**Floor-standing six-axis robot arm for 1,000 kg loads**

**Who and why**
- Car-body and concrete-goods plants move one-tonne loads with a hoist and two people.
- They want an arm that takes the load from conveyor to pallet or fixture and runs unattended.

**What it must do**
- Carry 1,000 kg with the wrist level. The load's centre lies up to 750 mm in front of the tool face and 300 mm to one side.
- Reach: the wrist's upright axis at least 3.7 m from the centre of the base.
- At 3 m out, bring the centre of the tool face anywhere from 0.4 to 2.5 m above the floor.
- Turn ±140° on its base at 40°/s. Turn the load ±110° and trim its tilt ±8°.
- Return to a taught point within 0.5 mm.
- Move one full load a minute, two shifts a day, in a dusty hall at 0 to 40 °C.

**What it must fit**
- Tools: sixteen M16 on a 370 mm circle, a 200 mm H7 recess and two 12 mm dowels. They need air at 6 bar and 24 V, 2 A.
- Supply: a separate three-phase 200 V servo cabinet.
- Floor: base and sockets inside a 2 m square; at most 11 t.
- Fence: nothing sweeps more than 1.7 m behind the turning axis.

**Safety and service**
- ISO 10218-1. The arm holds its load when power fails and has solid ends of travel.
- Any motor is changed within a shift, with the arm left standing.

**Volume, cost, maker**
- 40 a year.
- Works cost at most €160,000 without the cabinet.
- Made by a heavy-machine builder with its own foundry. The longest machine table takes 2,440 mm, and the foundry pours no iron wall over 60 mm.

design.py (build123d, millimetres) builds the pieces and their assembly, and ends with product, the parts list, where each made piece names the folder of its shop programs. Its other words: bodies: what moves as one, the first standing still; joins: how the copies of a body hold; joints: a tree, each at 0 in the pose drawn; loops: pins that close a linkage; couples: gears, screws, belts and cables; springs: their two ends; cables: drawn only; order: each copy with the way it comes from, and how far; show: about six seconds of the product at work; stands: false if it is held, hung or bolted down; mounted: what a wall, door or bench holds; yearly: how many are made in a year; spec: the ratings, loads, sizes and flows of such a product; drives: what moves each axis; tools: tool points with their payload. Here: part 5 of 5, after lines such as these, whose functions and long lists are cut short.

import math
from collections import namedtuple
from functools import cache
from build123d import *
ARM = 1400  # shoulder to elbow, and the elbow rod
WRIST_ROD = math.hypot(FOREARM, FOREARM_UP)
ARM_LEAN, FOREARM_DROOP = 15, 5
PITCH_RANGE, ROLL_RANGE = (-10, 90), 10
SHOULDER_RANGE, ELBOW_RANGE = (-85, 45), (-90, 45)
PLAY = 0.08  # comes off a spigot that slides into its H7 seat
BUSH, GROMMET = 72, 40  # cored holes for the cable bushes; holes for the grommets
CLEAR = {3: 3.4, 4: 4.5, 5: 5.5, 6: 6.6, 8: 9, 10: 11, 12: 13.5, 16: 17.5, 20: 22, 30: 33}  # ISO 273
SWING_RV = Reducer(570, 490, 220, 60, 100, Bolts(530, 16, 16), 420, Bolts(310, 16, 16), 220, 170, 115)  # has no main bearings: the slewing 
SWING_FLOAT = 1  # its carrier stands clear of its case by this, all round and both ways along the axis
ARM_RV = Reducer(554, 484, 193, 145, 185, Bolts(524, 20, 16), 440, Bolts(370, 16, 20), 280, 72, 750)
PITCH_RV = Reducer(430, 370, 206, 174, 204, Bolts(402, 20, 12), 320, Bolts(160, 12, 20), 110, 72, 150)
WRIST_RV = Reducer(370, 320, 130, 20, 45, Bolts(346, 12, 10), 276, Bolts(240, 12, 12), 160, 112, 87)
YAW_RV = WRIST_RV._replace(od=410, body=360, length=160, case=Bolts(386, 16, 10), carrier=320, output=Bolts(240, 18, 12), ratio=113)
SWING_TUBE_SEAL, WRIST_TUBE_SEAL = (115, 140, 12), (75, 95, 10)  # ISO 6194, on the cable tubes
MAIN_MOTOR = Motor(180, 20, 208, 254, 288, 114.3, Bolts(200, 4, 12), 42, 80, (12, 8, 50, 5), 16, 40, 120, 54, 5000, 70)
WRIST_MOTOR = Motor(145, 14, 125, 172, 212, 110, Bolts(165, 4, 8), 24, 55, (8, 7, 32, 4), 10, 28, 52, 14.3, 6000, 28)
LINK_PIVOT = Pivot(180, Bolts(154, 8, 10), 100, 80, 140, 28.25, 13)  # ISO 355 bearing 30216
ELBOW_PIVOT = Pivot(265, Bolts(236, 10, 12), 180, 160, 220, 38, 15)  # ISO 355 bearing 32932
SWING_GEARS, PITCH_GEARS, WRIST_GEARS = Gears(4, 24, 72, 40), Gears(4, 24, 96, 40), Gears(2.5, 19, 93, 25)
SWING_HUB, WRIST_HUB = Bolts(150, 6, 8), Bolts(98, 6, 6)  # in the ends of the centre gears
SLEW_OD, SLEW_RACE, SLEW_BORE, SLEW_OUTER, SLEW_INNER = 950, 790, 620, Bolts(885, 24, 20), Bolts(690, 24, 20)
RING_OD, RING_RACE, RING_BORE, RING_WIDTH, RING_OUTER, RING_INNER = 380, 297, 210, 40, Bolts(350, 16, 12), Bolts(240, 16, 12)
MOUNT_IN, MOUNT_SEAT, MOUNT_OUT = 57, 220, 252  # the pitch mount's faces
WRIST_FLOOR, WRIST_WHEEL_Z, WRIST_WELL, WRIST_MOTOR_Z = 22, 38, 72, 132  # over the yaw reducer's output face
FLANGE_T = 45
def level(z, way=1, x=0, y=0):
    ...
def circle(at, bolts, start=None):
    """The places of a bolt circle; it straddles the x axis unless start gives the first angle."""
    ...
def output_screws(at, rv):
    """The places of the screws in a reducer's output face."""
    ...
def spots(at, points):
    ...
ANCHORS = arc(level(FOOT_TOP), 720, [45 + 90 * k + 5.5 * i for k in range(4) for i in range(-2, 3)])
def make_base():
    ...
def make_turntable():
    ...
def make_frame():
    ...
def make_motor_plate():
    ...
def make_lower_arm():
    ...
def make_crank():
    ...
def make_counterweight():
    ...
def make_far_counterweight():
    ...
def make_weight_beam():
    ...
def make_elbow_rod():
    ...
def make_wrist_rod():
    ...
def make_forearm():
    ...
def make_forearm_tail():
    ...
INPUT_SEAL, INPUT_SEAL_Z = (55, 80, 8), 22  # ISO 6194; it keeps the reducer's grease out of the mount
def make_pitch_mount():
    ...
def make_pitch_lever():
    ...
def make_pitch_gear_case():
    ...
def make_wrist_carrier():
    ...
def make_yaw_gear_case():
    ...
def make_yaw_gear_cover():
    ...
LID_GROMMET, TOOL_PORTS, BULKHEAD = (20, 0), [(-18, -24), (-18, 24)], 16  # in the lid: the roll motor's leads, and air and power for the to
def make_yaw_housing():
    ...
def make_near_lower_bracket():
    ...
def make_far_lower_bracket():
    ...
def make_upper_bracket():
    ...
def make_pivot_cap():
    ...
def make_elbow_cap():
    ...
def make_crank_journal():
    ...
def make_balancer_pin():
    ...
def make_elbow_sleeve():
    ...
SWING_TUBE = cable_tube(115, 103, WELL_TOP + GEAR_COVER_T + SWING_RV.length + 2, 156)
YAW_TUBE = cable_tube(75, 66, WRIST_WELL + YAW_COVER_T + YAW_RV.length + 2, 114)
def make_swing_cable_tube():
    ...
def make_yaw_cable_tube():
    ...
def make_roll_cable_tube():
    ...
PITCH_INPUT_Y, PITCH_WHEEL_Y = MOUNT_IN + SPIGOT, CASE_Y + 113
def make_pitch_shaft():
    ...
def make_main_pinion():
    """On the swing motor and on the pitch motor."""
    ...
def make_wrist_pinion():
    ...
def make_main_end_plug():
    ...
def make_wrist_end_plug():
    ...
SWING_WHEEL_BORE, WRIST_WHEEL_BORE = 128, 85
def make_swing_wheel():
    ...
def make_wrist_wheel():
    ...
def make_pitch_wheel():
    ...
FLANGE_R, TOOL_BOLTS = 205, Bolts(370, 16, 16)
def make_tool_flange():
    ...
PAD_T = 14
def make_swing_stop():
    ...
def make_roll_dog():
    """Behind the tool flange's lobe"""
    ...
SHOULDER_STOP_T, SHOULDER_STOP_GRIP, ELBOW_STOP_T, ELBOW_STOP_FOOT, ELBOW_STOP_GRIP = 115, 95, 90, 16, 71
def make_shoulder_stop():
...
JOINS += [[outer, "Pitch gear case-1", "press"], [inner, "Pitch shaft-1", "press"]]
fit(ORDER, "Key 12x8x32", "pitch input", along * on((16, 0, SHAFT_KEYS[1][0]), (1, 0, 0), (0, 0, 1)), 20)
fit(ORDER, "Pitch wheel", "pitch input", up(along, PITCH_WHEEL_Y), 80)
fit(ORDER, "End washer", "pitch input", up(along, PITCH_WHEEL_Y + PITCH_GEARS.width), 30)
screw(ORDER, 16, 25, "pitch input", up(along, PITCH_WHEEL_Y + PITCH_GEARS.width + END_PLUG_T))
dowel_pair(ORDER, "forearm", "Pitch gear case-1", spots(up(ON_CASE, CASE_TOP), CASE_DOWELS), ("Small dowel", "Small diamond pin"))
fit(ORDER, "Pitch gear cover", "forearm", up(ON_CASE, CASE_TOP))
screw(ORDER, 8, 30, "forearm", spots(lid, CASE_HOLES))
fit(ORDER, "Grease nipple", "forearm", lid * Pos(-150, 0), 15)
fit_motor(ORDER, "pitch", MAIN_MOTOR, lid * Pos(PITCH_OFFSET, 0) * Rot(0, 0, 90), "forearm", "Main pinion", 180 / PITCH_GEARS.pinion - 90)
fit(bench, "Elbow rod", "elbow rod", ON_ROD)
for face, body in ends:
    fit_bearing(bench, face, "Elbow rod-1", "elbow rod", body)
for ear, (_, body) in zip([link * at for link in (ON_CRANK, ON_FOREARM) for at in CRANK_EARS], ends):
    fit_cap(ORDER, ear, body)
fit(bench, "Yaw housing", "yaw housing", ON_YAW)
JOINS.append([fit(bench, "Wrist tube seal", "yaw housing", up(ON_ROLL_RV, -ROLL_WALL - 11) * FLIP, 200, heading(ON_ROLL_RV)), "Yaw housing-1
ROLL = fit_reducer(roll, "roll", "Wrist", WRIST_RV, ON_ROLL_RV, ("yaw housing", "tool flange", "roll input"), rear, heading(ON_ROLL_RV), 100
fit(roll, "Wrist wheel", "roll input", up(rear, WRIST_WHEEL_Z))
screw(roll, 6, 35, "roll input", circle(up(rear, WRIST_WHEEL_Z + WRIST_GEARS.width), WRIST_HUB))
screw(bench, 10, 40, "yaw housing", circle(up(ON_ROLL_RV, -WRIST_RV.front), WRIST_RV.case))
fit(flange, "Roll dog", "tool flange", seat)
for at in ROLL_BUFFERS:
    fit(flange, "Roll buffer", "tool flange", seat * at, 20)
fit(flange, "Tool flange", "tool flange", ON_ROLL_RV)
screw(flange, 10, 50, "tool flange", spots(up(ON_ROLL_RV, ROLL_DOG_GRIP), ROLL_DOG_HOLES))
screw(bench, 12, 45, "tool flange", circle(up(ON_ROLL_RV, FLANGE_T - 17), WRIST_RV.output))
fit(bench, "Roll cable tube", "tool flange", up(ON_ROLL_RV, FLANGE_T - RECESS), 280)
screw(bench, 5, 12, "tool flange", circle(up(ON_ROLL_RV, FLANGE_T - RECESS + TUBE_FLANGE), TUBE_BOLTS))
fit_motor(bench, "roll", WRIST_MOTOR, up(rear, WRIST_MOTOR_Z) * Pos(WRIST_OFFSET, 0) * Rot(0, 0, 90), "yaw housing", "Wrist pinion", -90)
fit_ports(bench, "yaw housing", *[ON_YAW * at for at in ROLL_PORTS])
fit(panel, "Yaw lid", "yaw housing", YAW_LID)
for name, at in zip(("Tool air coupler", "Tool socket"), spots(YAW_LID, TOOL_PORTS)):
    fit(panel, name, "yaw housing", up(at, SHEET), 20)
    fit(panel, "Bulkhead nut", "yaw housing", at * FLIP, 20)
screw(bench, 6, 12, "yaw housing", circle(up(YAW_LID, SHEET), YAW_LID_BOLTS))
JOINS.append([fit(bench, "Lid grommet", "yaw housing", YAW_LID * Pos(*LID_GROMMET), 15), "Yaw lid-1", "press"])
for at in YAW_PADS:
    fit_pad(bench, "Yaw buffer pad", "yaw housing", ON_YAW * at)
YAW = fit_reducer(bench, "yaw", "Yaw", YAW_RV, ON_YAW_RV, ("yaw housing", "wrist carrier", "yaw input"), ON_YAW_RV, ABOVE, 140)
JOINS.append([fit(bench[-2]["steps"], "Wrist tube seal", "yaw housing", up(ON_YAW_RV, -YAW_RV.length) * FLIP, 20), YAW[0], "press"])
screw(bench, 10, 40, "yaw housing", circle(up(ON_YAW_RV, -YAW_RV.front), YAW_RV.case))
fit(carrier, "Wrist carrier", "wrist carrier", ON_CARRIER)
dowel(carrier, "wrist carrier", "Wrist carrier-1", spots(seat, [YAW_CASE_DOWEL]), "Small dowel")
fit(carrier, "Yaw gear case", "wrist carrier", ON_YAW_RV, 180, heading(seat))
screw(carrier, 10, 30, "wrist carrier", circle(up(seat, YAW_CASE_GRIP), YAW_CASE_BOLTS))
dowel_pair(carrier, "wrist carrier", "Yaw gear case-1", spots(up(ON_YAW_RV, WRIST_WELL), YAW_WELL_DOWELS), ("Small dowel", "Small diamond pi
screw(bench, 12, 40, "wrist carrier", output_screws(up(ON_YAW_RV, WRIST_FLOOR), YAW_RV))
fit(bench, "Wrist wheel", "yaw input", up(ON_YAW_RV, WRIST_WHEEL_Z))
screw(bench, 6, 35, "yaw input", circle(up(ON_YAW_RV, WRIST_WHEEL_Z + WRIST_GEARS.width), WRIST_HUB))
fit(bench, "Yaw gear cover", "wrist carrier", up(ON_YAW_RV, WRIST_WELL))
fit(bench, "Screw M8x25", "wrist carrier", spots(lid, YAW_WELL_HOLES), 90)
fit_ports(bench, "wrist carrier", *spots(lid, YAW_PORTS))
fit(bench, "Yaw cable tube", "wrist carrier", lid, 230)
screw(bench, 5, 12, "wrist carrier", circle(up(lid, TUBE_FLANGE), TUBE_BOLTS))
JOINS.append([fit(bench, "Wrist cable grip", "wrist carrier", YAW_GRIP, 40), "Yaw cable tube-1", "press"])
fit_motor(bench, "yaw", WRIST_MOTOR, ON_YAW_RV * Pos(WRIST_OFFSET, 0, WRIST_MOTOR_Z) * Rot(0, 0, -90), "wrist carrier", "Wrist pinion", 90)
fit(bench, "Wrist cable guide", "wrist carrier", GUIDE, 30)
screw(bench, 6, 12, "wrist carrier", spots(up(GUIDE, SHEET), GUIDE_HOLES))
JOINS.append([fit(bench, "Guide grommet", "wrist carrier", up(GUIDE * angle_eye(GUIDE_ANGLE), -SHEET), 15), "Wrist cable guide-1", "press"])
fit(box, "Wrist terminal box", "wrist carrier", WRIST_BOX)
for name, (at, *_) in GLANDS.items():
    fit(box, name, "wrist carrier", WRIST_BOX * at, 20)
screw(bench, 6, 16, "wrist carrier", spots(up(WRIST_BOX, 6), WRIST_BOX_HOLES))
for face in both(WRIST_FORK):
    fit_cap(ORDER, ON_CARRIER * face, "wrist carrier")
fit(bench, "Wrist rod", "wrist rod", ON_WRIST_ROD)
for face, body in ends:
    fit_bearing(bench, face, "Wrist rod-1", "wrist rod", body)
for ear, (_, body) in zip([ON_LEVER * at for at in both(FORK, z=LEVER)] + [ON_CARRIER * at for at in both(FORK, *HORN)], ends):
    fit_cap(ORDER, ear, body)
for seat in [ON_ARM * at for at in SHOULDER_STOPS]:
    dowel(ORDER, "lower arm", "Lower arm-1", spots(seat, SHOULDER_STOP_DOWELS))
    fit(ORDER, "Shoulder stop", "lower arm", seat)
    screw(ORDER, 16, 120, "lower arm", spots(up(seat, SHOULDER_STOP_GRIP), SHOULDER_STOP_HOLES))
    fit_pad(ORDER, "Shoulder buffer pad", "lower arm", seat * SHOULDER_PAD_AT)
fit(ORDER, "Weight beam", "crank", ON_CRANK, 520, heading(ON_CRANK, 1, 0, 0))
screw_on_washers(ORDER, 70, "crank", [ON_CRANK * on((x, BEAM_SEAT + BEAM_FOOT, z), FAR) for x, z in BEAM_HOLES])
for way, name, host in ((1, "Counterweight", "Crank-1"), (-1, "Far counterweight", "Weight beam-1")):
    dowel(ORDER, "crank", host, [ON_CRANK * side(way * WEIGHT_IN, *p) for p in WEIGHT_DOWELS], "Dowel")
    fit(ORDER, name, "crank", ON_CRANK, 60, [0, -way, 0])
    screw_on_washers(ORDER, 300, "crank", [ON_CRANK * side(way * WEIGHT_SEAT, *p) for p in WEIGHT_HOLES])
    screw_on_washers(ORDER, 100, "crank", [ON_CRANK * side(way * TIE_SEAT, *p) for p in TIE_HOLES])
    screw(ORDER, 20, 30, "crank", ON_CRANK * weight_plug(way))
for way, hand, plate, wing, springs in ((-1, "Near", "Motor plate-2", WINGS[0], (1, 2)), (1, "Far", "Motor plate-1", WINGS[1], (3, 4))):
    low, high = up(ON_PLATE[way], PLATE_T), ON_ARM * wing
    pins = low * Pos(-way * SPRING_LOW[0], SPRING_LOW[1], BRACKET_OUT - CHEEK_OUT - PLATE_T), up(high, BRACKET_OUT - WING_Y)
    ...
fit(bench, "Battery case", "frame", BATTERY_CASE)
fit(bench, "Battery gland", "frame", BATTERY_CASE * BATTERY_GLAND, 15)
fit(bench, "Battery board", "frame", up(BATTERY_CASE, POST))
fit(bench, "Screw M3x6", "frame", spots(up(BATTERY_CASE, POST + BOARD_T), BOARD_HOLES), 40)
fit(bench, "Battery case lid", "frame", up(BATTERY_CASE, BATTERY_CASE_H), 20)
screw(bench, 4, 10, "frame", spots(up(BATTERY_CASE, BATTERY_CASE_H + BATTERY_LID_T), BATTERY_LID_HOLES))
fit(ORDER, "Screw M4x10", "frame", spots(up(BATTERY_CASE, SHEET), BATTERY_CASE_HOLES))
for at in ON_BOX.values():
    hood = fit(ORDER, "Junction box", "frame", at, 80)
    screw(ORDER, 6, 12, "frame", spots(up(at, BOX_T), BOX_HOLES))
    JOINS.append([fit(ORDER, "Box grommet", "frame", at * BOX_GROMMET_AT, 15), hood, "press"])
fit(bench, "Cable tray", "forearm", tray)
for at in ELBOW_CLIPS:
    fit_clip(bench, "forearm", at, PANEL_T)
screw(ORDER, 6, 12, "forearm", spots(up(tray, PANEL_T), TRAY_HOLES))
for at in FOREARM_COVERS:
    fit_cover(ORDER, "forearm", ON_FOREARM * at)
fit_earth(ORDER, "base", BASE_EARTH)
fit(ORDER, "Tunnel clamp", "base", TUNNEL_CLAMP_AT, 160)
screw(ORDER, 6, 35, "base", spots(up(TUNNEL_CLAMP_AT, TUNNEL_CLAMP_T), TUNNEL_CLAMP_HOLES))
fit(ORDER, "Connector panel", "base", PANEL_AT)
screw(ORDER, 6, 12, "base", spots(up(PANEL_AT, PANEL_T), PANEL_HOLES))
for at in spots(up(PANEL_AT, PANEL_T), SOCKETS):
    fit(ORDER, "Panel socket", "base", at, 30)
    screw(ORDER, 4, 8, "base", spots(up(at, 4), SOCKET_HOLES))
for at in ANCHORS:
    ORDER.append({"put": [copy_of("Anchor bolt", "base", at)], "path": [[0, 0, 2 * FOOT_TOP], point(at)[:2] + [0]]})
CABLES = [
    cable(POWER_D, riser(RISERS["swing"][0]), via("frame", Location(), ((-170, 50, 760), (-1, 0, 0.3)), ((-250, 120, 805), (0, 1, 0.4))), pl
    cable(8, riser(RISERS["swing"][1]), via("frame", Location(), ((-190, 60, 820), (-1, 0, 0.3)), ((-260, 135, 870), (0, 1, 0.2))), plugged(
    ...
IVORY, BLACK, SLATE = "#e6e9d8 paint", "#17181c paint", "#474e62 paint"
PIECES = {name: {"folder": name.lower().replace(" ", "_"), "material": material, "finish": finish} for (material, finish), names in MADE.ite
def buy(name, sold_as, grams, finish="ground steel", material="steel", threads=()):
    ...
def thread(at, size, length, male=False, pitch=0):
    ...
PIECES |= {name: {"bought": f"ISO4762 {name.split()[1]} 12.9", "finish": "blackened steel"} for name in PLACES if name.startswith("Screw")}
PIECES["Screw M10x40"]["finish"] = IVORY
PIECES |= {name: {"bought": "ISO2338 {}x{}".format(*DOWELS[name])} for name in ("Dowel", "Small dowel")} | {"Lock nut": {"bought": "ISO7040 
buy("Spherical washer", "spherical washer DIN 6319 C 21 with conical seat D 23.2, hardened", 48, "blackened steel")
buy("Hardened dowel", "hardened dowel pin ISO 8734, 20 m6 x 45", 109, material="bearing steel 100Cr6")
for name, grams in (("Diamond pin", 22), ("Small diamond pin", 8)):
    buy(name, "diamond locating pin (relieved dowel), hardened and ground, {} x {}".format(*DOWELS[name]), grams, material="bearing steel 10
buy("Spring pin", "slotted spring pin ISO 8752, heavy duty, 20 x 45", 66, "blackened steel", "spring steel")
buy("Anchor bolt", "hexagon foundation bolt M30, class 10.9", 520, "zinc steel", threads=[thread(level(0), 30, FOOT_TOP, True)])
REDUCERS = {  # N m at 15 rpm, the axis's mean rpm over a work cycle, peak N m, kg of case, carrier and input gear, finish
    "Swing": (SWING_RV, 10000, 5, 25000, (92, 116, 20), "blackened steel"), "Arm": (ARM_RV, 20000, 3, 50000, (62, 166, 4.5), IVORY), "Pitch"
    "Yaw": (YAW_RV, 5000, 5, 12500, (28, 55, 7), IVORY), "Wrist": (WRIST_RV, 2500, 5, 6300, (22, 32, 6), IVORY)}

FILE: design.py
for kind, (rv, nominal, mean, peak, kilograms, look) in REDUCERS.items():
    hollow, rating = kind in ("Swing", "Yaw", "Wrist"), f"{nominal} N m at 15 rpm, {round(nominal * (15 / mean) ** 0.3, -2):.0f} N m at {mean} rpm, {peak} N m peak"
    build = f"without main bearings (component set, its carrier floats {SWING_FLOAT} mm each way)" if rv == SWING_RV else "with main bearings"
    for part, kg, finish in zip(("case", "carrier", "input gear"), kilograms, (look, "blackened steel", "ground steel")):
        holes = [thread(at, rv.output.size, 2.2 * rv.output.size) for at in output_screws(level(0), rv)] if part == "carrier" and kind != "Arm" else []
        if part == "case":
            holes = [thread(at, 10, 11, pitch=1) for at in REDUCER_PORTS.get(rv, [])]
        if part == "input gear" and hollow:
            top, hub = (SWING_WHEEL_Z, SWING_HUB) if kind == "Swing" else (WRIST_WHEEL_Z, WRIST_HUB)
            holes = [thread(at, hub.size, 20) for at in circle(level(top), hub)]
        buy(f"{kind} reducer {part}", f"{'hollow ' * hollow}two-stage cycloidal reducer {rv.od} x {rv.length} mm {build}, ratio {rv.ratio}, {rating}", 1000 * kg, finish, threads=holes)
    buy(f"{kind} output seal", f"rotary shaft seal {rv.carrier} x {rv.carrier + 2 * SEAL_H} x {SEAL_H}, type A, nbr", rv.carrier, "black rubber", "rubber NBR")
    PIECES[f"{kind} reducer O-ring"] = {"bought": f"ORING {o_ring_seat(rv)[0]}x{O_CORD}"}
for kind, motor, rating, kilograms in (("Main", MAIN_MOTOR, "11 kW", (25, 12, 6, 1)), ("Wrist", WRIST_MOTOR, "3 kW", (8.5, 4, 3.5, 0.5))):
    (power, _), (signal, _) = motor_sockets(motor)
    holes = [], [thread(level(-motor.shaft_length, -1), motor.end_screw, 32)], [thread(up(power, 12), motor.plug, 12, True, 1.5)], [thread(up(signal, 12), 16, 12, True, 1)]
    sold_as = f"AC servo motor 200 V {rating}, {motor.rated} N m at 2000 rpm, {motor.fastest} rpm at most, with 24 V spring brake of {motor.holds} N m, thermistor and absolute encoder"
    for part, kg, threads in zip(("stator", "rotor", "brake", "encoder"), kilograms, holes):
        buy(f"{kind} motor {part}", sold_as, 1000 * kg, "ground steel" if part == "rotor" else BLACK, threads=threads)
    PIECES[f"{kind} motor O-ring"] = {"bought": f"ORING {round(motor.spigot + 8)}x3"}

for kind, size, number, grams in (("Pivot", LINK_PIVOT, 30216, (528, 1072)), ("Large", ELBOW_PIVOT, 32932, (1400, 2800))):
    for part, weight in zip(("cup", "cone"), grams):
        buy(f"{kind} bearing {part}", f"taper roller bearing {number}, {size.bore} x {size.od} x {size.width}", weight, material="bearing steel 100Cr6")
    buy(f"{kind} seal", f"rotary shaft seal {size.pilot} x {size.od} x {size.seal}, type A, nbr", size.od, "black rubber", "rubber NBR")
for name, sold_as, grams in (("Slewing ring", f"four-point slewing ring {SLEW_BORE} x {SLEW_OD} x {SLEW_H + SLEW_RISE}, sealed, preloaded, run-out 0.03", (143000, 132000)),
                             ("Elbow bearing", f"crossed roller bearing {RING_BORE} x {RING_OD} x {RING_WIDTH} with through holes, sealed, static 281 kN", (11900, 9400)),
                             ("Shaft bearing", "double-row angular-contact ball bearing 3210-2RS, 50 x 90 x 30.2", (330, 350))):
    buy(f"{name} outer", sold_as, grams[0], material="bearing steel 100Cr6")
    buy(f"{name} inner", sold_as, grams[1], material="bearing steel 100Cr6")
PIECES["Slewing ring outer"]["finish"] = IVORY
PIECES["Slewing ring inner"]["threads"] = [thread(at, 20, SLEW_H) for at in circle(level(SLEW_H + SLEW_RISE), SLEW_INNER)]
buy("Swing tube seal", "rotary shaft seal 115 x 140 x 12, type A, nbr", 120, "black rubber", "rubber NBR")
buy("Wrist tube seal", "rotary shaft seal 75 x 95 x 10, type A, nbr", 55, "black rubber", "rubber NBR")
buy("Pitch input seal", "rotary shaft seal {} x {} x {}, type A, nbr".format(*INPUT_SEAL), 35, "black rubber", "rubber NBR")
BALANCER = "pulling gas spring 112 mm with boot and spherical plain bearings in its eyes, stroke 250, 25 kN"
buy("Balancer cylinder", BALANCER, 27000, BLACK)
buy("Balancer rod", BALANCER, 9000, BLACK)
buy("Balancer boot", BALANCER, 150, "#c4c8cf paint", "aluminised fabric")
buy("End washer", "large washer ISO 7093 M16", 41, "zinc steel")
for sizes, grams in (("12x8x50", 36), ("12x8x32", 22), ("8x7x32", 13)):
    buy(f"Key {sizes}", f"parallel key DIN6885 A {sizes.replace('x', ' x ')}, steel C45", grams, "bright steel", "steel C45")
buy("Grease nipple", "grease nipple M10x1, DIN 71412 A, straight", 6.1, "zinc steel", threads=[thread(level(0), 10, 5.5, True, 1)])
buy("Vent plug", "taper screw plug DIN906 M10x1, steel, hexagon socket 5", 3.9, "blackened steel", threads=[thread(level(0), 10, VENT_L, True, 1) | {"taper": "1:16"}])
buy("Hose union", "straight male stud coupling ISO 8434-1, 8 LL, M10x1 taper, with insert for a polyamide tube 8 x 1", 22, "zinc steel", threads=[thread(level(0), 10, UNION_THREAD, True, 1)])
buy("Earth lug", "bare ring terminal 16 mm2, M6", 4.9, "tin", "copper, tinned")
buy("Cable bush", f"split rubber grommet, open, for a {BUSH} mm hole, {BUSH} x {SLEEVE_D + 4} x 30", 45, "black rubber", "rubber")
buy("Cable grip", f"split rubber cord grip {SWING_TUBE.bore} x 30 for ten cables", 220, "black rubber", "rubber")
buy("Wrist cable grip", f"split rubber cord grip {YAW_TUBE.bore} x 30 for four cables", 110, "black rubber", "rubber")
buy("Swing tube bush", f"rubber edge bush, open, for a {SWING_TUBE.bore} mm bore, {SWING_TUBE.bore} x 91 x 30", 70, "black rubber", "rubber")
buy("Tunnel clamp", "split cable clamp bar 240 x 84 with rubber inserts for ten cables", 480, "black plastic", "PA6")
for name, (_, size, leads) in GLANDS.items():
    buy(name, f"brass cable gland M{size} x 1.5, IP68, its seal for {', '.join(str(lead[0]) for lead in leads)} mm", 4 * size, "chrome", "brass", [thread(level(0), size, GLAND_THREAD, True, 1.5)])
BULKHEAD_THREAD = thread(level(0), BULKHEAD, BULKHEAD_L, True, 1.5)
buy("Tool air coupler", "bulkhead quick air coupling NW 5 with stop valve, M16x1.5, push-in end for 8 mm tube, 10 bar", 50, "nickel", "brass", [BULKHEAD_THREAD])
buy("Tool socket", "keyed round bulkhead socket M12, 8 poles, 30 V 2 A, M16x1.5 behind its flange, IP67", 21, "nickel", "brass", [BULKHEAD_THREAD])
buy("Bulkhead nut", "brass lock nut M16x1.5, 19 across flats", 2.8, "nickel", "brass", [thread(level(BULKHEAD_NUT_T), BULKHEAD, BULKHEAD_NUT_T, pitch=1.5)])
for name, motor, amps, grams in (("Power plug", MAIN_MOTOR, 100, 320), ("Wrist power plug", WRIST_MOTOR, 40, 140)):
    buy(name, f"keyed round motor plug M{motor.plug}, 6 poles, 600 V {amps} A", grams, BLACK, "zinc", [thread(level(0, -1), motor.plug, 12, pitch=1.5)])
buy("Encoder plug", "keyed round encoder plug M16, 10 poles", 45, BLACK, "zinc", [thread(level(0, -1), 16, 12, pitch=1)])
buy("Panel socket", "keyed heavy-duty panel connector, size 16 B, with earth contact, cable clamp and four modules, each of two 600 V 100 A poles or of brake, signal or air contacts", 380, "grey paint", "aluminium A380")
for name, leg in (("Shoulder", SHOULDER_STOP_T), ("Elbow", ELBOW_STOP_T)):
    buy(f"{name} buffer pad", f"urethane angle buffer on a steel back, 76 x {leg + 12} x {PAD_T}", 3 * leg, "#a8923c plastic", "TPU")
buy("Yaw buffer pad", "urethane buffer pad on a steel back, 96 x 72 x 14", 300, "#d8c67a plastic", "TPU")
# At full speed and stretch, with the payload 850 mm off the flange, an overrun brings 16.6 kJ to the swing's buffer, 1.8 kJ to the shoulder's and 5 kJ to the sill's.
buy("Swing buffer", "single-use deformation damper, a steel crush box with a urethane face, 80 x 66 x 100, 17 kJ at 260 kN over 66 mm", 1500, BLACK)
buy("Shoulder buffer", "urethane block buffer 95 Shore A on a steel back, 100 x 64 x 86, 2 kJ over 32 mm", 880, "#a8923c plastic", "TPU")
for (name, (d, height, size, length)), rating, grams in zip(STUD_BUFFERS.items(), ("", "", ", 95 Shore A, 5 kJ over 40 mm"), (60, 45, 1900)):
    buy(name, f"urethane stop buffer {d} x {height} with a steel stud M{size} x {length}{rating}", grams, "black rubber", "TPU", [thread(level(0), size, length, True)])
buy("Crank buffer", "urethane buffer cap on a steel liner, 96 x 46", 420, "black rubber", "TPU")
buy("Harness clip", f"harness clamp {SLEEVE_D} mm, rubber-lined steel, M6", 60, "zinc steel")
buy("Box grommet", f"split rubber sealing grommet for a {GROMMET} mm hole, 2 mm panel, tight on cables of {POWER_D} and 8 mm", 12, "black rubber", "rubber")
buy("Lid grommet", f"split rubber sealing grommet for a {GROMMET} mm hole, 3 mm panel, tight on cables of 12 and 8 mm", 15, "black rubber", "rubber")
buy("Guide grommet", f"rubber grommet, open, for a {GROMMET} mm hole, {GROMMET} x 32, 3 mm panel", 9, "black rubber", "rubber")
ENCLOSURE = f"flanged polycarbonate enclosure {BATTERY_CASE_L} x {BATTERY_CASE_W} x {BATTERY_CASE_H + BATTERY_LID_T} with gasketed lid, brass inserts and a tapped M12 entry, IP66"
buy("Battery case", ENCLOSURE, 190, "grey plastic", "PC V0", [thread(BATTERY_GLAND, 12, 6, pitch=1.5), *[thread(at, 3, POST - SHEET) for at in spots(level(POST), BOARD_HOLES)],
                                                              *[thread(at, 4, 10) for at in spots(level(BATTERY_CASE_H), BATTERY_LID_HOLES)]])
buy("Battery case lid", ENCLOSURE, 72, "grey plastic", "PC V0")
buy("Battery gland", "cable gland M12 x 1.5, IP68, its seal for 6 mm", 5, "grey plastic", "PA6", [thread(level(0), 12, 8, True, 1.5)])
buy("Wrist terminal box", "die-cast terminal box 110 x 150 x 195 with plug-in terminals, earth terminal and tapped entries, IP66", 1600, SLATE, "aluminium A380",
    [thread(at, size, GLAND_THREAD, pitch=1.5) for at, size, _ in GLANDS.values()])


# ================================================================ joints and drives
def hinge(name, parent, child, at, axis=FAR, **more):
    return {"name": name, "type": "hinge", "on": parent, "moves": child, "at": point(at), "axis": axis, **more}


# Ranges count from the pose and are the controller's; swing, shoulder, pitch, yaw and roll meet their buffers within a degree beyond,
# and so does the elbow at its upper end, where the crank's heel comes down on the sill buffer.
# The elbow's motor sits on the frame and bends the elbow pivot past the shoulder, by crank and rod, so it turns with both. "elbow" is the crank on the frame, their sum, and the controller
# keeps all three within their ranges, and the motor's brake holds the crank. The elbow pivot ends at buffers, so the parallelogram never lies flat.
JOINTS = [
    hinge("swing", "base", "frame", ON_TABLE, ABOVE, range=[-160, 160]),
    hinge("shoulder", "frame", "lower arm", ON_SHOULDER, range=[lean - ARM_LEAN for lean in SHOULDER_RANGE], after={"elbow pivot": 17}),
    hinge("elbow", "frame", "crank", ON_SHOULDER, range=[rise + FOREARM_DROOP for rise in ELBOW_RANGE], after={"shoulder": -40}, holds_by=MOTORS["elbow"]["by"]),
    hinge("elbow pivot", "lower arm", "forearm", ON_FOREARM, range=[-45, 90], after={"shoulder": -40}),
    hinge("crank pin", "crank", "elbow rod", ON_ROD),
    hinge("pitch", "forearm", "pitch lever", ON_FOREARM, range=[pitch - FOREARM_DROOP for pitch in PITCH_RANGE]),
    hinge("lever pin", "pitch lever", "wrist rod", ON_WRIST_ROD),
    hinge("wrist pivot", "forearm", "wrist carrier", ON_CARRIER),
    hinge("yaw", "wrist carrier", "yaw housing", ON_YAW, ABOVE, range=[-125, 125]),
    hinge("roll", "yaw housing", "tool flange", ON_ROLL_RV, [1, 0, 0], range=[-ROLL_RANGE, ROLL_RANGE]),
    hinge("swing input", "frame", "swing input", ON_TABLE, ABOVE),
    hinge("pitch input", "forearm", "pitch input", ON_CASE),
    hinge("yaw input", "wrist carrier", "yaw input", ON_YAW, ABOVE),
    hinge("roll input", "yaw housing", "roll input", ON_ROLL_RV, [1, 0, 0]),
    *[hinge(f"{axis} rotor", motor["on"], f"{axis} rotor", motor["at"], heading(motor["at"])) for axis, motor in MOTORS.items()],
    *[hinge(f"balancer {k}", "frame", f"balancer {k}", at) for k, at in enumerate(ON_SPRINGS, 1)],
    *[{"name": f"balancer stroke {k}", "type": "slide", "on": f"balancer {k}", "moves": f"balancer rod {k}", "at": point(at, 0, 0, PISTON_Z), "axis": heading(at), "range": list(SPRING_STROKE)}
      for k, at in enumerate(ON_SPRINGS, 1)],
]
LOOPS = [
    {"between": ["elbow rod", "forearm"], "at": point(ON_ROD, 0, 0, ARM), "axis": FAR},
    {"between": ["wrist rod", "wrist carrier"], "at": point(ON_WRIST_ROD, 0, 0, WRIST_ROD), "axis": FAR},
    *[{"between": [f"balancer rod {k}", "lower arm"], "at": point(at, 0, 0, SPRING_L), "axis": FAR} for k, at in enumerate(ON_SPRINGS, 1)],
]
COUPLES = [{"follows": f"{axis} rotor", "drive": axis, "ratio": way * ARM_RV.ratio, "between": ARM_DRIVES[axis][:0:-1], "unit": True} for axis, way in (("shoulder", 1), ("elbow", -1))]
for axis, ratio, gear, output, gears, wheel in (("swing", SWING_RV.ratio, SWING[2], SWING[1], SWING_GEARS, "Swing wheel-1"), ("pitch", -PITCH_RV.ratio, PITCH_DRIVE[2], PITCH_DRIVE[0], PITCH_GEARS, "Pitch wheel-1"),
                                                ("yaw", -YAW_RV.ratio, YAW[2], YAW[0], WRIST_GEARS, "Wrist wheel-2"), ("roll", WRIST_RV.ratio, ROLL[2], ROLL[1], WRIST_GEARS, "Wrist wheel-1")):
    COUPLES += [{"follows": f"{axis} input", "drive": axis, "ratio": ratio, "between": [gear, output], "unit": True},
                {"follows": f"{axis} rotor", "drive": f"{axis} input", "ratio": -gears.wheel / gears.pinion, "between": [MOTORS[axis]["pinion"], wheel]}]
# N m rated and peak (the motor's through its gearing at 85 %, or what the reducer and its screws bear if that is less), and degrees a second at most.
# The payload's centre may lie 850 mm off the flange, where it asks the rated 21000 of pitch, 32100 of the elbow (23800 on the flange, 28600 at 500 mm)
# and 27900 of the shoulder (54500, less 26600 from the balancers). Yaw bears no weight while the wrist is level; pitched up, it bears 5200 and 980 for each 100 mm,
# times the sine of the pitch: with the centre at 500 mm its motor holds it to 40 degrees, and beyond that it moves on its peak torque and rests on its brake, which gives 15500.
# Under full load the controller keeps each motor within its power: the elbow then lifts at 16 degrees a second.
RATINGS = {"swing": (13900, 25000, 45), "shoulder": (32400, 50000, 40), "elbow": (32400, 50000, 40), "pitch": (21000, 27000, 20), "yaw": (6700, 12300, 65), "roll": (3450, 6300, 70)}
DRIVES = {axis: {"joint": axis, "by": MOTORS[axis]["by"], "rated": rated, "peak": peak, "speed": speed, "brake": True} for axis, (rated, peak, speed) in RATINGS.items()}
DRIVES["elbow"] |= {"joint": "elbow pivot", "with": "shoulder"}

if __name__ == "__main__":
    nipple, plug, lug = make_grease_nipple_nipple(), make_vent_plug(), make_earth_lug()
    assembly = Compound(children=[
        PLACES["Base"][0] * make_base(),  # Base-1
        PLACES["Swing stop"][0] * make_swing_stop(),  # Swing stop-1
        PLACES["Turntable"][0] * make_turntable(),  # Turntable-1
        PLACES["Swing wheel"][0] * make_swing_wheel(),  # Swing wheel-1
        PLACES["Swing gear cover"][0] * make_swing_gear_cover(),  # Swing gear cover-1
        PLACES["Swing cable tube"][0] * make_swing_cable_tube(),  # Swing cable tube-1
        PLACES["Frame"][0] * make_frame(),  # Frame-1
        *[at * make_main_pinion() for at in PLACES["Main pinion"]],  # Main pinion
        *[at * make_main_end_plug() for at in PLACES["Main end plug"]],  # Main end plug
        PLACES["Harness bracket"][0] * make_harness_bracket(),  # Harness bracket-1
        PLACES["Lower arm"][0] * make_lower_arm(),  # Lower arm-1
        PLACES["Leg cover"][0] * make_leg_cover(),  # Leg cover-1
        *[at * make_arm_cover() for at in PLACES["Arm cover"]],  # Arm cover
        PLACES["Crank"][0] * make_crank(),  # Crank-1
        *[at * make_large_shim() for at in PLACES["Large shim"]],  # Large shim
        PLACES["Crank journal"][0] * make_crank_journal(),  # Crank journal-1
        *[at * make_motor_plate() for at in PLACES["Motor plate"]],  # Motor plate
        PLACES["Forearm"][0] * make_forearm(),  # Forearm-1
        PLACES["Forearm tail"][0] * make_forearm_tail(),  # Forearm tail-1
        PLACES["Pitch lever"][0] * make_pitch_lever(),  # Pitch lever-1
        PLACES["Pitch mount"][0] * make_pitch_mount(),  # Pitch mount-1
        PLACES["Elbow stop"][0] * make_elbow_stop(),  # Elbow stop-1
        PLACES["Elbow cap"][0] * make_elbow_cap(),  # Elbow cap-1
        PLACES["Elbow sleeve"][0] * make_elbow_sleeve(),  # Elbow sleeve-1
        PLACES["Pitch shaft"][0] * make_pitch_shaft(),  # Pitch shaft-1
        PLACES["Pitch gear case"][0] * make_pitch_gear_case(),  # Pitch gear case-1
        PLACES["Pitch wheel"][0] * make_pitch_wheel(),  # Pitch wheel-1
        PLACES["Pitch gear cover"][0] * make_pitch_gear_cover(),  # Pitch gear cover-1
        PLACES["Elbow rod"][0] * make_elbow_rod(),  # Elbow rod-1
        *[at * make_pivot_shim() for at in PLACES["Pivot shim"]],  # Pivot shim
        *[at * make_pivot_cap() for at in PLACES["Pivot cap"]],  # Pivot cap
        PLACES["Yaw housing"][0] * make_yaw_housing(),  # Yaw housing-1
        *[at * make_wrist_wheel() for at in PLACES["Wrist wheel"]],  # Wrist wheel
        PLACES["Roll dog"][0] * make_roll_dog(),  # Roll dog-1
        PLACES["Tool flange"][0] * make_tool_flange(),  # Tool flange-1
        PLACES["Roll cable tube"][0] * make_roll_cable_tube(),  # Roll cable tube-1
        *[at * make_wrist_pinion() for at in PLACES["Wrist pinion"]],  # Wrist pinion
        *[at * make_wrist_end_plug() for at in PLACES["Wrist end plug"]],  # Wrist end plug
        PLACES["Yaw lid"][0] * make_yaw_lid(),  # Yaw lid-1
        PLACES["Wrist carrier"][0] * make_wrist_carrier(),  # Wrist carrier-1
        PLACES["Yaw gear case"][0] * make_yaw_gear_case(),  # Yaw gear case-1
        PLACES["Yaw gear cover"][0] * make_yaw_gear_cover(),  # Yaw gear cover-1
        PLACES["Yaw cable tube"][0] * make_yaw_cable_tube(),  # Yaw cable tube-1
        PLACES["Wrist cable guide"][0] * make_wrist_cable_guide(),  # Wrist cable guide-1
        PLACES["Wrist rod"][0] * make_wrist_rod(),  # Wrist rod-1
        *[at * make_shoulder_stop() for at in PLACES["Shoulder stop"]],  # Shoulder stop
        PLACES["Counterweight"][0] * make_counterweight(),  # Counterweight-1
        PLACES["Far counterweight"][0] * make_far_counterweight(),  # Far counterweight-1
        PLACES["Weight beam"][0] * make_weight_beam(),  # Weight beam-1
        PLACES["Near lower bracket"][0] * make_near_lower_bracket(),  # Near lower bracket-1
        *[at * make_upper_bracket() for at in PLACES["Upper bracket"]],  # Upper bracket
        *[at * make_balancer_pin() for at in PLACES["Balancer pin"]],  # Balancer pin
        *[at * make_pin_cover() for at in PLACES["Pin cover"]],  # Pin cover
        PLACES["Far lower bracket"][0] * make_far_lower_bracket(),  # Far lower bracket-1

        PLACES["Battery board"][0] * make_battery_board(),  # Battery board-1
        *[at * make_junction_box() for at in PLACES["Junction box"]],  # Junction box
        PLACES["Cable tray"][0] * make_cable_tray(),  # Cable tray-1
        PLACES["Connector panel"][0] * make_connector_panel(),  # Connector panel-1
        *[at * make_anchor_bolt() for at in PLACES["Anchor bolt"]],  # Anchor bolt
        *[at * nipple for at in PLACES["Grease nipple"]],  # Grease nipple
        PLACES["Swing reducer case"][0] * make_reducer_case(SWING_RV),  # Swing reducer case-1
        PLACES["Swing reducer carrier"][0] * make_reducer_carrier(SWING_RV, -SWING_RV.length / 2),  # Swing reducer carrier-1
        PLACES["Swing reducer input gear"][0] * make_centre_gear(SWING_RV, SWING_WHEEL_Z, 120, SWING_WHEEL_BORE, SWING_HUB),  # Swing reducer input gear-1
        PLACES["Swing output seal"][0] * make_seal(SWING_RV.carrier, SWING_RV.carrier + 2 * SEAL_H, SEAL_H),  # Swing output seal-1
        PLACES["Swing reducer O-ring"][0] * make_o_ring(o_ring_seat(SWING_RV)[0], O_CORD),  # Swing reducer O-ring-1
        PLACES["Swing tube seal"][0] * make_seal(*SWING_TUBE_SEAL),  # Swing tube seal-1
        PLACES["Slewing ring outer"][0] * make_outer_ring(SLEW_OD - PLAY, SLEW_RACE, SLEW_H, SLEW_OUTER, SLEW_H - 60),  # Slewing ring outer-1
        PLACES["Slewing ring inner"][0] * make_inner_ring(SLEW_BORE, SLEW_RACE, SLEW_H, SLEW_INNER, SLEW_INNER.size, SLEW_RISE),  # Slewing ring inner-1
        *[at * make_swing_buffer() for at in PLACES["Swing buffer"]],  # Swing buffer
        *[at * make_hose_union() for at in PLACES["Hose union"]],  # Hose union
        PLACES["Sill buffer"][0] * make_stud_buffer(*STUD_BUFFERS["Sill buffer"]),  # Sill buffer-1
        PLACES["Shoulder buffer"][0] * make_buffer_pad(100, 64, height=86),  # Shoulder buffer-1
        *[at * make_dowel(*DOWELS["Small dowel"]) for at in PLACES["Small dowel"]],  # Small dowel
        *[at * make_dowel(*DOWELS["Dowel"]) for at in PLACES["Dowel"]],  # Dowel
        PLACES["Diamond pin"][0] * make_diamond_pin(*DOWELS["Diamond pin"]),  # Diamond pin-1
        *[at * make_diamond_pin(*DOWELS["Small diamond pin"]) for at in PLACES["Small diamond pin"]],  # Small diamond pin
        *[at * make_spring_pin(*DOWELS["Spring pin"]) for at in PLACES["Spring pin"]],  # Spring pin
        *[at * plug for at in PLACES["Vent plug"]],  # Vent plug
        PLACES["Swing tube bush"][0] * make_cable_bush(SWING_TUBE.bore, 91),  # Swing tube bush-1
        PLACES["Cable grip"][0] * make_cable_grip(SWING_TUBE.bore, IN_SWING_TUBE),  # Cable grip-1
        *[at * make_motor_stator(MAIN_MOTOR) for at in PLACES["Main motor stator"]],  # Main motor stator
        *[at * make_motor_rotor(MAIN_MOTOR) for at in PLACES["Main motor rotor"]],  # Main motor rotor
        *[at * make_motor_brake(MAIN_MOTOR) for at in PLACES["Main motor brake"]],  # Main motor brake
        *[at * make_motor_encoder(MAIN_MOTOR) for at in PLACES["Main motor encoder"]],  # Main motor encoder
        *[at * make_o_ring(round(MAIN_MOTOR.spigot + 8), 3) for at in PLACES["Main motor O-ring"]],  # Main motor O-ring
        *[at * make_key(12, 8, 50) for at in PLACES["Key 12x8x50"]],  # Key 12x8x50
        *[at * make_plug(MAIN_MOTOR.plug) for at in PLACES["Power plug"]],  # Power plug
        *[at * make_plug(16) for at in PLACES["Encoder plug"]],  # Encoder plug
        *[at * make_p_clip() for at in PLACES["Harness clip"]],  # Harness clip
        *[at * make_lock_nut() for at in PLACES["Lock nut"]],  # Lock nut
        *[at * make_taper_cup(ELBOW_PIVOT) for at in PLACES["Large bearing cup"]],  # Large bearing cup
        *[at * make_taper_cone(ELBOW_PIVOT) for at in PLACES["Large bearing cone"]],  # Large bearing cone
        *[at * make_seal(ELBOW_PIVOT.pilot, ELBOW_PIVOT.od, ELBOW_PIVOT.seal) for at in PLACES["Large seal"]],  # Large seal
        *[at * lug for at in PLACES["Earth lug"]],  # Earth lug
        *[at * make_cable_bush(BUSH, SLEEVE_D + 4) for at in PLACES["Cable bush"]],  # Cable bush
        PLACES["Crank buffer"][0] * make_crank_buffer(),  # Crank buffer-1
        *[at * make_reducer_case(ARM_RV) for at in PLACES["Arm reducer case"]],  # Arm reducer case
        *[at * make_reducer_carrier(ARM_RV, ARM_INPUT_Z + INPUT_RIB, True) for at in PLACES["Arm reducer carrier"]],  # Arm reducer carrier
        *[at * make_input_gear(ARM_INPUT_L) for at in PLACES["Arm reducer input gear"]],  # Arm reducer input gear
        *[at * make_seal(ARM_RV.carrier, ARM_RV.carrier + 2 * SEAL_H, SEAL_H) for at in PLACES["Arm output seal"]],  # Arm output seal
        *[at * make_o_ring(o_ring_seat(ARM_RV)[0], O_CORD) for at in PLACES["Arm reducer O-ring"]],  # Arm reducer O-ring
        *[at * make_taper_cup(LINK_PIVOT) for at in PLACES["Pivot bearing cup"]],  # Pivot bearing cup
        *[at * make_taper_cone(LINK_PIVOT) for at in PLACES["Pivot bearing cone"]],  # Pivot bearing cone
        *[at * make_seal(LINK_PIVOT.pilot, LINK_PIVOT.od, LINK_PIVOT.seal) for at in PLACES["Pivot seal"]],  # Pivot seal
        *[at * make_spherical_washer() for at in PLACES["Spherical washer"]],  # Spherical washer
        *[at * make_stud_buffer(*STUD_BUFFERS["Pitch buffer"]) for at in PLACES["Pitch buffer"]],  # Pitch buffer
        PLACES["Pitch reducer case"][0] * make_reducer_case(PITCH_RV),  # Pitch reducer case-1
        PLACES["Pitch reducer carrier"][0] * make_reducer_carrier(PITCH_RV, PITCH_INPUT_Y - MOUNT_IN - INPUT_RIB),  # Pitch reducer carrier-1
        PLACES["Pitch reducer input gear"][0] * make_input_gear(PITCH_INPUT_L),  # Pitch reducer input gear-1
        PLACES["Pitch output seal"][0] * make_seal(PITCH_RV.carrier, PITCH_RV.carrier + 2 * SEAL_H, SEAL_H),  # Pitch output seal-1
        PLACES["Pitch input seal"][0] * make_seal(*INPUT_SEAL),  # Pitch input seal-1
        PLACES["Pitch reducer O-ring"][0] * make_o_ring(o_ring_seat(PITCH_RV)[0], O_CORD),  # Pitch reducer O-ring-1
        *[at * make_dowel(*DOWELS["Hardened dowel"]) for at in PLACES["Hardened dowel"]],  # Hardened dowel
        PLACES["Elbow buffer pad"][0] * make_buffer_pad(76, 26, ELBOW_STOP_T - 2),  # Elbow buffer pad-1
        PLACES["Elbow bearing outer"][0] * make_outer_ring(RING_OD, RING_RACE, RING_WIDTH, RING_OUTER),  # Elbow bearing outer-1
        PLACES["Elbow bearing inner"][0] * make_inner_ring(RING_BORE, RING_RACE, RING_WIDTH, RING_INNER, CLEAR[RING_INNER.size]),  # Elbow bearing inner-1
        PLACES["Shaft bearing outer"][0] * make_outer_ring(90, 68, 30.2),  # Shaft bearing outer-1
        PLACES["Shaft bearing inner"][0] * make_inner_ring(50, 68, 30.2),  # Shaft bearing inner-1
        PLACES["Key 12x8x32"][0] * make_key(12, 8, 32),  # Key 12x8x32-1
        PLACES["End washer"][0] * make_end_washer(),  # End washer-1
        *[at * make_seal(*WRIST_TUBE_SEAL) for at in PLACES["Wrist tube seal"]],  # Wrist tube seal
        PLACES["Wrist reducer case"][0] * make_reducer_case(WRIST_RV),  # Wrist reducer case-1
        PLACES["Wrist reducer carrier"][0] * make_reducer_carrier(WRIST_RV, -WRIST_RV.length / 2),  # Wrist reducer carrier-1
        PLACES["Wrist reducer input gear"][0] * make_centre_gear(WRIST_RV, WRIST_WHEEL_Z, 79, WRIST_WHEEL_BORE, WRIST_HUB),  # Wrist reducer input gear-1
        PLACES["Wrist output seal"][0] * make_seal(WRIST_RV.carrier, WRIST_RV.carrier + 2 * SEAL_H, SEAL_H),  # Wrist output seal-1
        PLACES["Wrist reducer O-ring"][0] * make_o_ring(o_ring_seat(WRIST_RV)[0], O_CORD),  # Wrist reducer O-ring-1
        *[at * make_stud_buffer(*STUD_BUFFERS["Roll buffer"]) for at in PLACES["Roll buffer"]],  # Roll buffer
        PLACES["Wrist cable grip"][0] * make_cable_grip(YAW_TUBE.bore, IN_YAW_TUBE),  # Wrist cable grip-1
        PLACES["Tool air coupler"][0] * make_tool_air_coupler(),  # Tool air coupler-1
        PLACES["Tool socket"][0] * make_tool_socket(),  # Tool socket-1
        *[at * make_bulkhead_nut() for at in PLACES["Bulkhead nut"]],  # Bulkhead nut
        *[at * make_motor_stator(WRIST_MOTOR) for at in PLACES["Wrist motor stator"]],  # Wrist motor stator
        *[at * make_motor_rotor(WRIST_MOTOR) for at in PLACES["Wrist motor rotor"]],  # Wrist motor rotor
        *[at * make_motor_brake(WRIST_MOTOR) for at in PLACES["Wrist motor brake"]],  # Wrist motor brake
        *[at * make_motor_encoder(WRIST_MOTOR) for at in PLACES["Wrist motor encoder"]],  # Wrist motor encoder
        *[at * make_o_ring(round(WRIST_MOTOR.spigot + 8), 3) for at in PLACES["Wrist motor O-ring"]],  # Wrist motor O-ring
        *[at * make_key(8, 7, 32) for at in PLACES["Key 8x7x32"]],  # Key 8x7x32
        *[at * make_plug(WRIST_MOTOR.plug) for at in PLACES["Wrist power plug"]],  # Wrist power plug
        PLACES["Lid grommet"][0] * make_grommet(SHEET, IN_LID_GROMMET),  # Lid grommet-1
        PLACES["Guide grommet"][0] * make_grommet(SHEET, ((32, 0, 0),), SQUEEZE),  # Guide grommet-1
        *[at * make_buffer_pad(96, 72) for at in PLACES["Yaw buffer pad"]],  # Yaw buffer pad
        PLACES["Yaw reducer case"][0] * make_reducer_case(YAW_RV),  # Yaw reducer case-1
        PLACES["Yaw reducer carrier"][0] * make_reducer_carrier(YAW_RV, -YAW_RV.length / 2),  # Yaw reducer carrier-1
        PLACES["Yaw reducer input gear"][0] * make_centre_gear(YAW_RV, WRIST_WHEEL_Z, 79, WRIST_WHEEL_BORE, WRIST_HUB),  # Yaw reducer input gear-1
        PLACES["Yaw output seal"][0] * make_seal(YAW_RV.carrier, YAW_RV.carrier + 2 * SEAL_H, SEAL_H),  # Yaw output seal-1
        PLACES["Yaw reducer O-ring"][0] * make_o_ring(o_ring_seat(YAW_RV)[0], O_CORD),  # Yaw reducer O-ring-1
        PLACES["Wrist terminal box"][0] * make_wrist_terminal_box(),  # Wrist terminal box-1
        PLACES["Harness gland"][0] * make_gland(*GLANDS["Harness gland"][1:]),  # Harness gland-1
        PLACES["Lead gland"][0] * make_gland(*GLANDS["Lead gland"][1:]),  # Lead gland-1
        *[at * make_buffer_pad(76, 26, SHOULDER_STOP_T - 2) for at in PLACES["Shoulder buffer pad"]],  # Shoulder buffer pad
        *[at * make_balancer_cylinder() for at in PLACES["Balancer cylinder"]],  # Balancer cylinder
        *[at * make_balancer_rod() for at in PLACES["Balancer rod"]],  # Balancer rod
        *[at * make_balancer_boot() for at in PLACES["Balancer boot"]],  # Balancer boot
        PLACES["Battery case"][0] * make_battery_case(),  # Battery case-1
        PLACES["Battery case lid"][0] * make_battery_case_lid(),  # Battery case lid-1
        PLACES["Battery gland"][0] * make_battery_gland(),  # Battery gland-1
        *[at * make_grommet(BOX_T, IN_BOX_GROMMET) for at in PLACES["Box grommet"]],  # Box grommet
        PLACES["Tunnel clamp"][0] * make_tunnel_clamp(),  # Tunnel clamp-1
        *[at * make_panel_socket() for at in PLACES["Panel socket"]],  # Panel socket
        *[at * make_screw(16, 70) for at in PLACES["Screw M16x70"]],  # Screw M16x70
        *[at * make_screw(20, 90) for at in PLACES["Screw M20x90"]],  # Screw M20x90
        *[at * make_screw(16, 80) for at in PLACES["Screw M16x80"]],  # Screw M16x80
        *[at * make_screw(6, 16) for at in PLACES["Screw M6x16"]],  # Screw M6x16
        *[at * make_screw(16, 60) for at in PLACES["Screw M16x60"]],  # Screw M16x60
        *[at * make_screw(8, 50) for at in PLACES["Screw M8x50"]],  # Screw M8x50
        *[at * make_screw(8, 30) for at in PLACES["Screw M8x30"]],  # Screw M8x30
        *[at * make_screw(20, 100) for at in PLACES["Screw M20x100"]],  # Screw M20x100
        *[at * make_screw(16, 35) for at in PLACES["Screw M16x35"]],  # Screw M16x35
        *[at * make_screw(12, 35) for at in PLACES["Screw M12x35"]],  # Screw M12x35
        *[at * make_screw(6, 12) for at in PLACES["Screw M6x12"]],  # Screw M6x12
        *[at * make_screw(10, 20) for at in PLACES["Screw M10x20"]],  # Screw M10x20
        *[at * make_screw(20, 200) for at in PLACES["Screw M20x200"]],  # Screw M20x200
        *[at * make_screw(16, 90) for at in PLACES["Screw M16x90"]],  # Screw M16x90
        *[at * make_screw(10, 25) for at in PLACES["Screw M10x25"]],  # Screw M10x25
        *[at * make_screw(12, 30) for at in PLACES["Screw M12x30"]],  # Screw M12x30
        *[at * make_screw(4, 10) for at in PLACES["Screw M4x10"]],  # Screw M4x10
        *[at * make_screw(12, 40) for at in PLACES["Screw M12x40"]],  # Screw M12x40
        *[at * make_screw(16, 40) for at in PLACES["Screw M16x40"]],  # Screw M16x40
        *[at * make_screw(20, 65) for at in PLACES["Screw M20x65"]],  # Screw M20x65
        *[at * make_screw(12, 60) for at in PLACES["Screw M12x60"]],  # Screw M12x60
        *[at * make_screw(12, 280) for at in PLACES["Screw M12x280"]],  # Screw M12x280
        PLACES["Screw M16x25"][0] * make_screw(16, 25),  # Screw M16x25-1
        *[at * make_screw(10, 30) for at in PLACES["Screw M10x30"]],  # Screw M10x30
        *[at * make_screw(6, 35) for at in PLACES["Screw M6x35"]],  # Screw M6x35
        *[at * make_screw(10, 40) for at in PLACES["Screw M10x40"]],  # Screw M10x40
        *[at * make_screw(10, 50) for at in PLACES["Screw M10x50"]],  # Screw M10x50
        *[at * make_screw(12, 45) for at in PLACES["Screw M12x45"]],  # Screw M12x45
        *[at * make_screw(5, 12) for at in PLACES["Screw M5x12"]],  # Screw M5x12
        *[at * make_screw(10, 60) for at in PLACES["Screw M10x60"]],  # Screw M10x60
        *[at * make_screw(8, 25) for at in PLACES["Screw M8x25"]],  # Screw M8x25
        *[at * make_screw(16, 120) for at in PLACES["Screw M16x120"]],  # Screw M16x120
        *[at * make_screw(20, 300) for at in PLACES["Screw M20x300"]],  # Screw M20x300
        *[at * make_screw(20, 70) for at in PLACES["Screw M20x70"]],  # Screw M20x70
        *[at * make_screw(20, 30) for at in PLACES["Screw M20x30"]],  # Screw M20x30
        *[at * make_screw(16, 55) for at in PLACES["Screw M16x55"]],  # Screw M16x55
        *[at * make_screw(6, 20) for at in PLACES["Screw M6x20"]],  # Screw M6x20
        *[at * make_screw(3, 6) for at in PLACES["Screw M3x6"]],  # Screw M3x6
        *[at * make_screw(4, 8) for at in PLACES["Screw M4x8"]],  # Screw M4x8
    ])

product = {
    "name": "Six-axis heavy palletizing robot, 1000 kg",
    "yearly": 40,
    "pieces": PIECES,
    "bodies": BODIES,
    "joins": JOINS,
    "joints": JOINTS,
    "loops": LOOPS,
    "couples": COUPLES,
    "springs": [{"copy": f"Balancer cylinder-{k}", "from": ["frame", point(at)], "to": ["lower arm", point(at, 0, 0, SPRING_L)]} for k, at in enumerate(ON_SPRINGS, 1)],  # the gas springs, from eye to eye
    "drives": list(DRIVES.values()),
    "tools": [{"on": "Tool flange-1", "at": point(ON_ROLL_RV, 0, 0, FLANGE_T), "payload_kg": 1000}],
    # Supply rails, all from the controller's cabinet (three-phase 200 V, 19 kVA over a work cycle), whose two-channel stop circuit cuts the drives and drops the brakes:
    #   motor power, 200 V: one servo drive each; 57 A (95 A for 3 s) on 16 mm2 (insulated for 105 C: 60 A in a bundle of five at 40 C) to axes 1 to 4, 18 A (33 A) on 2.5 mm2 to axes 5 and 6
    #   brakes, 24 V DC, 1.5 A each: one output each, on two cores of that motor's power cable
    #   encoders and thermistors, 5 V DC, 0.2 A each: one serial input each
    #   encoder backup, 3.6 V, under 1 mA: from the battery board, in its sealed case in the near junction box, by a 6 mm lead to socket 2, by a jumper to socket 3, and on with the six encoder cables
    #   tool, 24 V DC 2 A, signals and air at 6 bar: from socket 3 to the socket and the coupler in the lid of the yaw housing
    #   overload: each drive limits its current, and cuts its motor when the thermistor trips; each backup cell has a fuse
    #   earth: from the sockets to a lug in the base, by a core of each power cable to that motor and its link, and from the arm harness to a lug on the lower arm and to the terminal box
    # Sockets 1, 4, 5 and 6: power and brake of elbow, shoulder, pitch and swing, a 24 mm cable each. Socket 2: their encoders, an 8 mm cable each.
    # Socket 3: the 28 mm wrist harness, which shares a silver sleeve with the pitch motor's two cables from the frame to the forearm and ends in the terminal box;
    # from there 12 and 8 mm cables reach the yaw and roll motors, and an air tube and a signal cable the tool.
    "cables": CABLES,
    "order": ORDER,
    "show": [
        {"move": {"swing": -35, "shoulder": -50, "elbow": -30, "pitch": 30, "yaw": 35}, "seconds": 1.6},
        {"move": {"shoulder": -15, "elbow": 10, "pitch": -10, "roll": 8}, "seconds": 2},
        {"move": {"swing": 50, "yaw": -95, "roll": -8}, "seconds": 2},
        {"move": {"shoulder": -45, "elbow": -25, "pitch": 25, "roll": 0}, "seconds": 1.8},
        {"move": {"swing": 0, "shoulder": 0, "elbow": 0, "pitch": 0, "yaw": 0}, "seconds": 1.6},
    ],
    "stands": False,
    "mounted": ["Base-1", *[f"Anchor bolt-{k + 1}" for k in range(len(ANCHORS))]],  # on the floor
    "spec": {"grams": 9000000, "volts": 200, "mates": [["Tool flange-1", f"PCD {TOOL_BOLTS.pcd}"]], "loads": [{"on": "Tool flange-1", "newtons": 9810, "way": [0, 0, -1]}]},
}
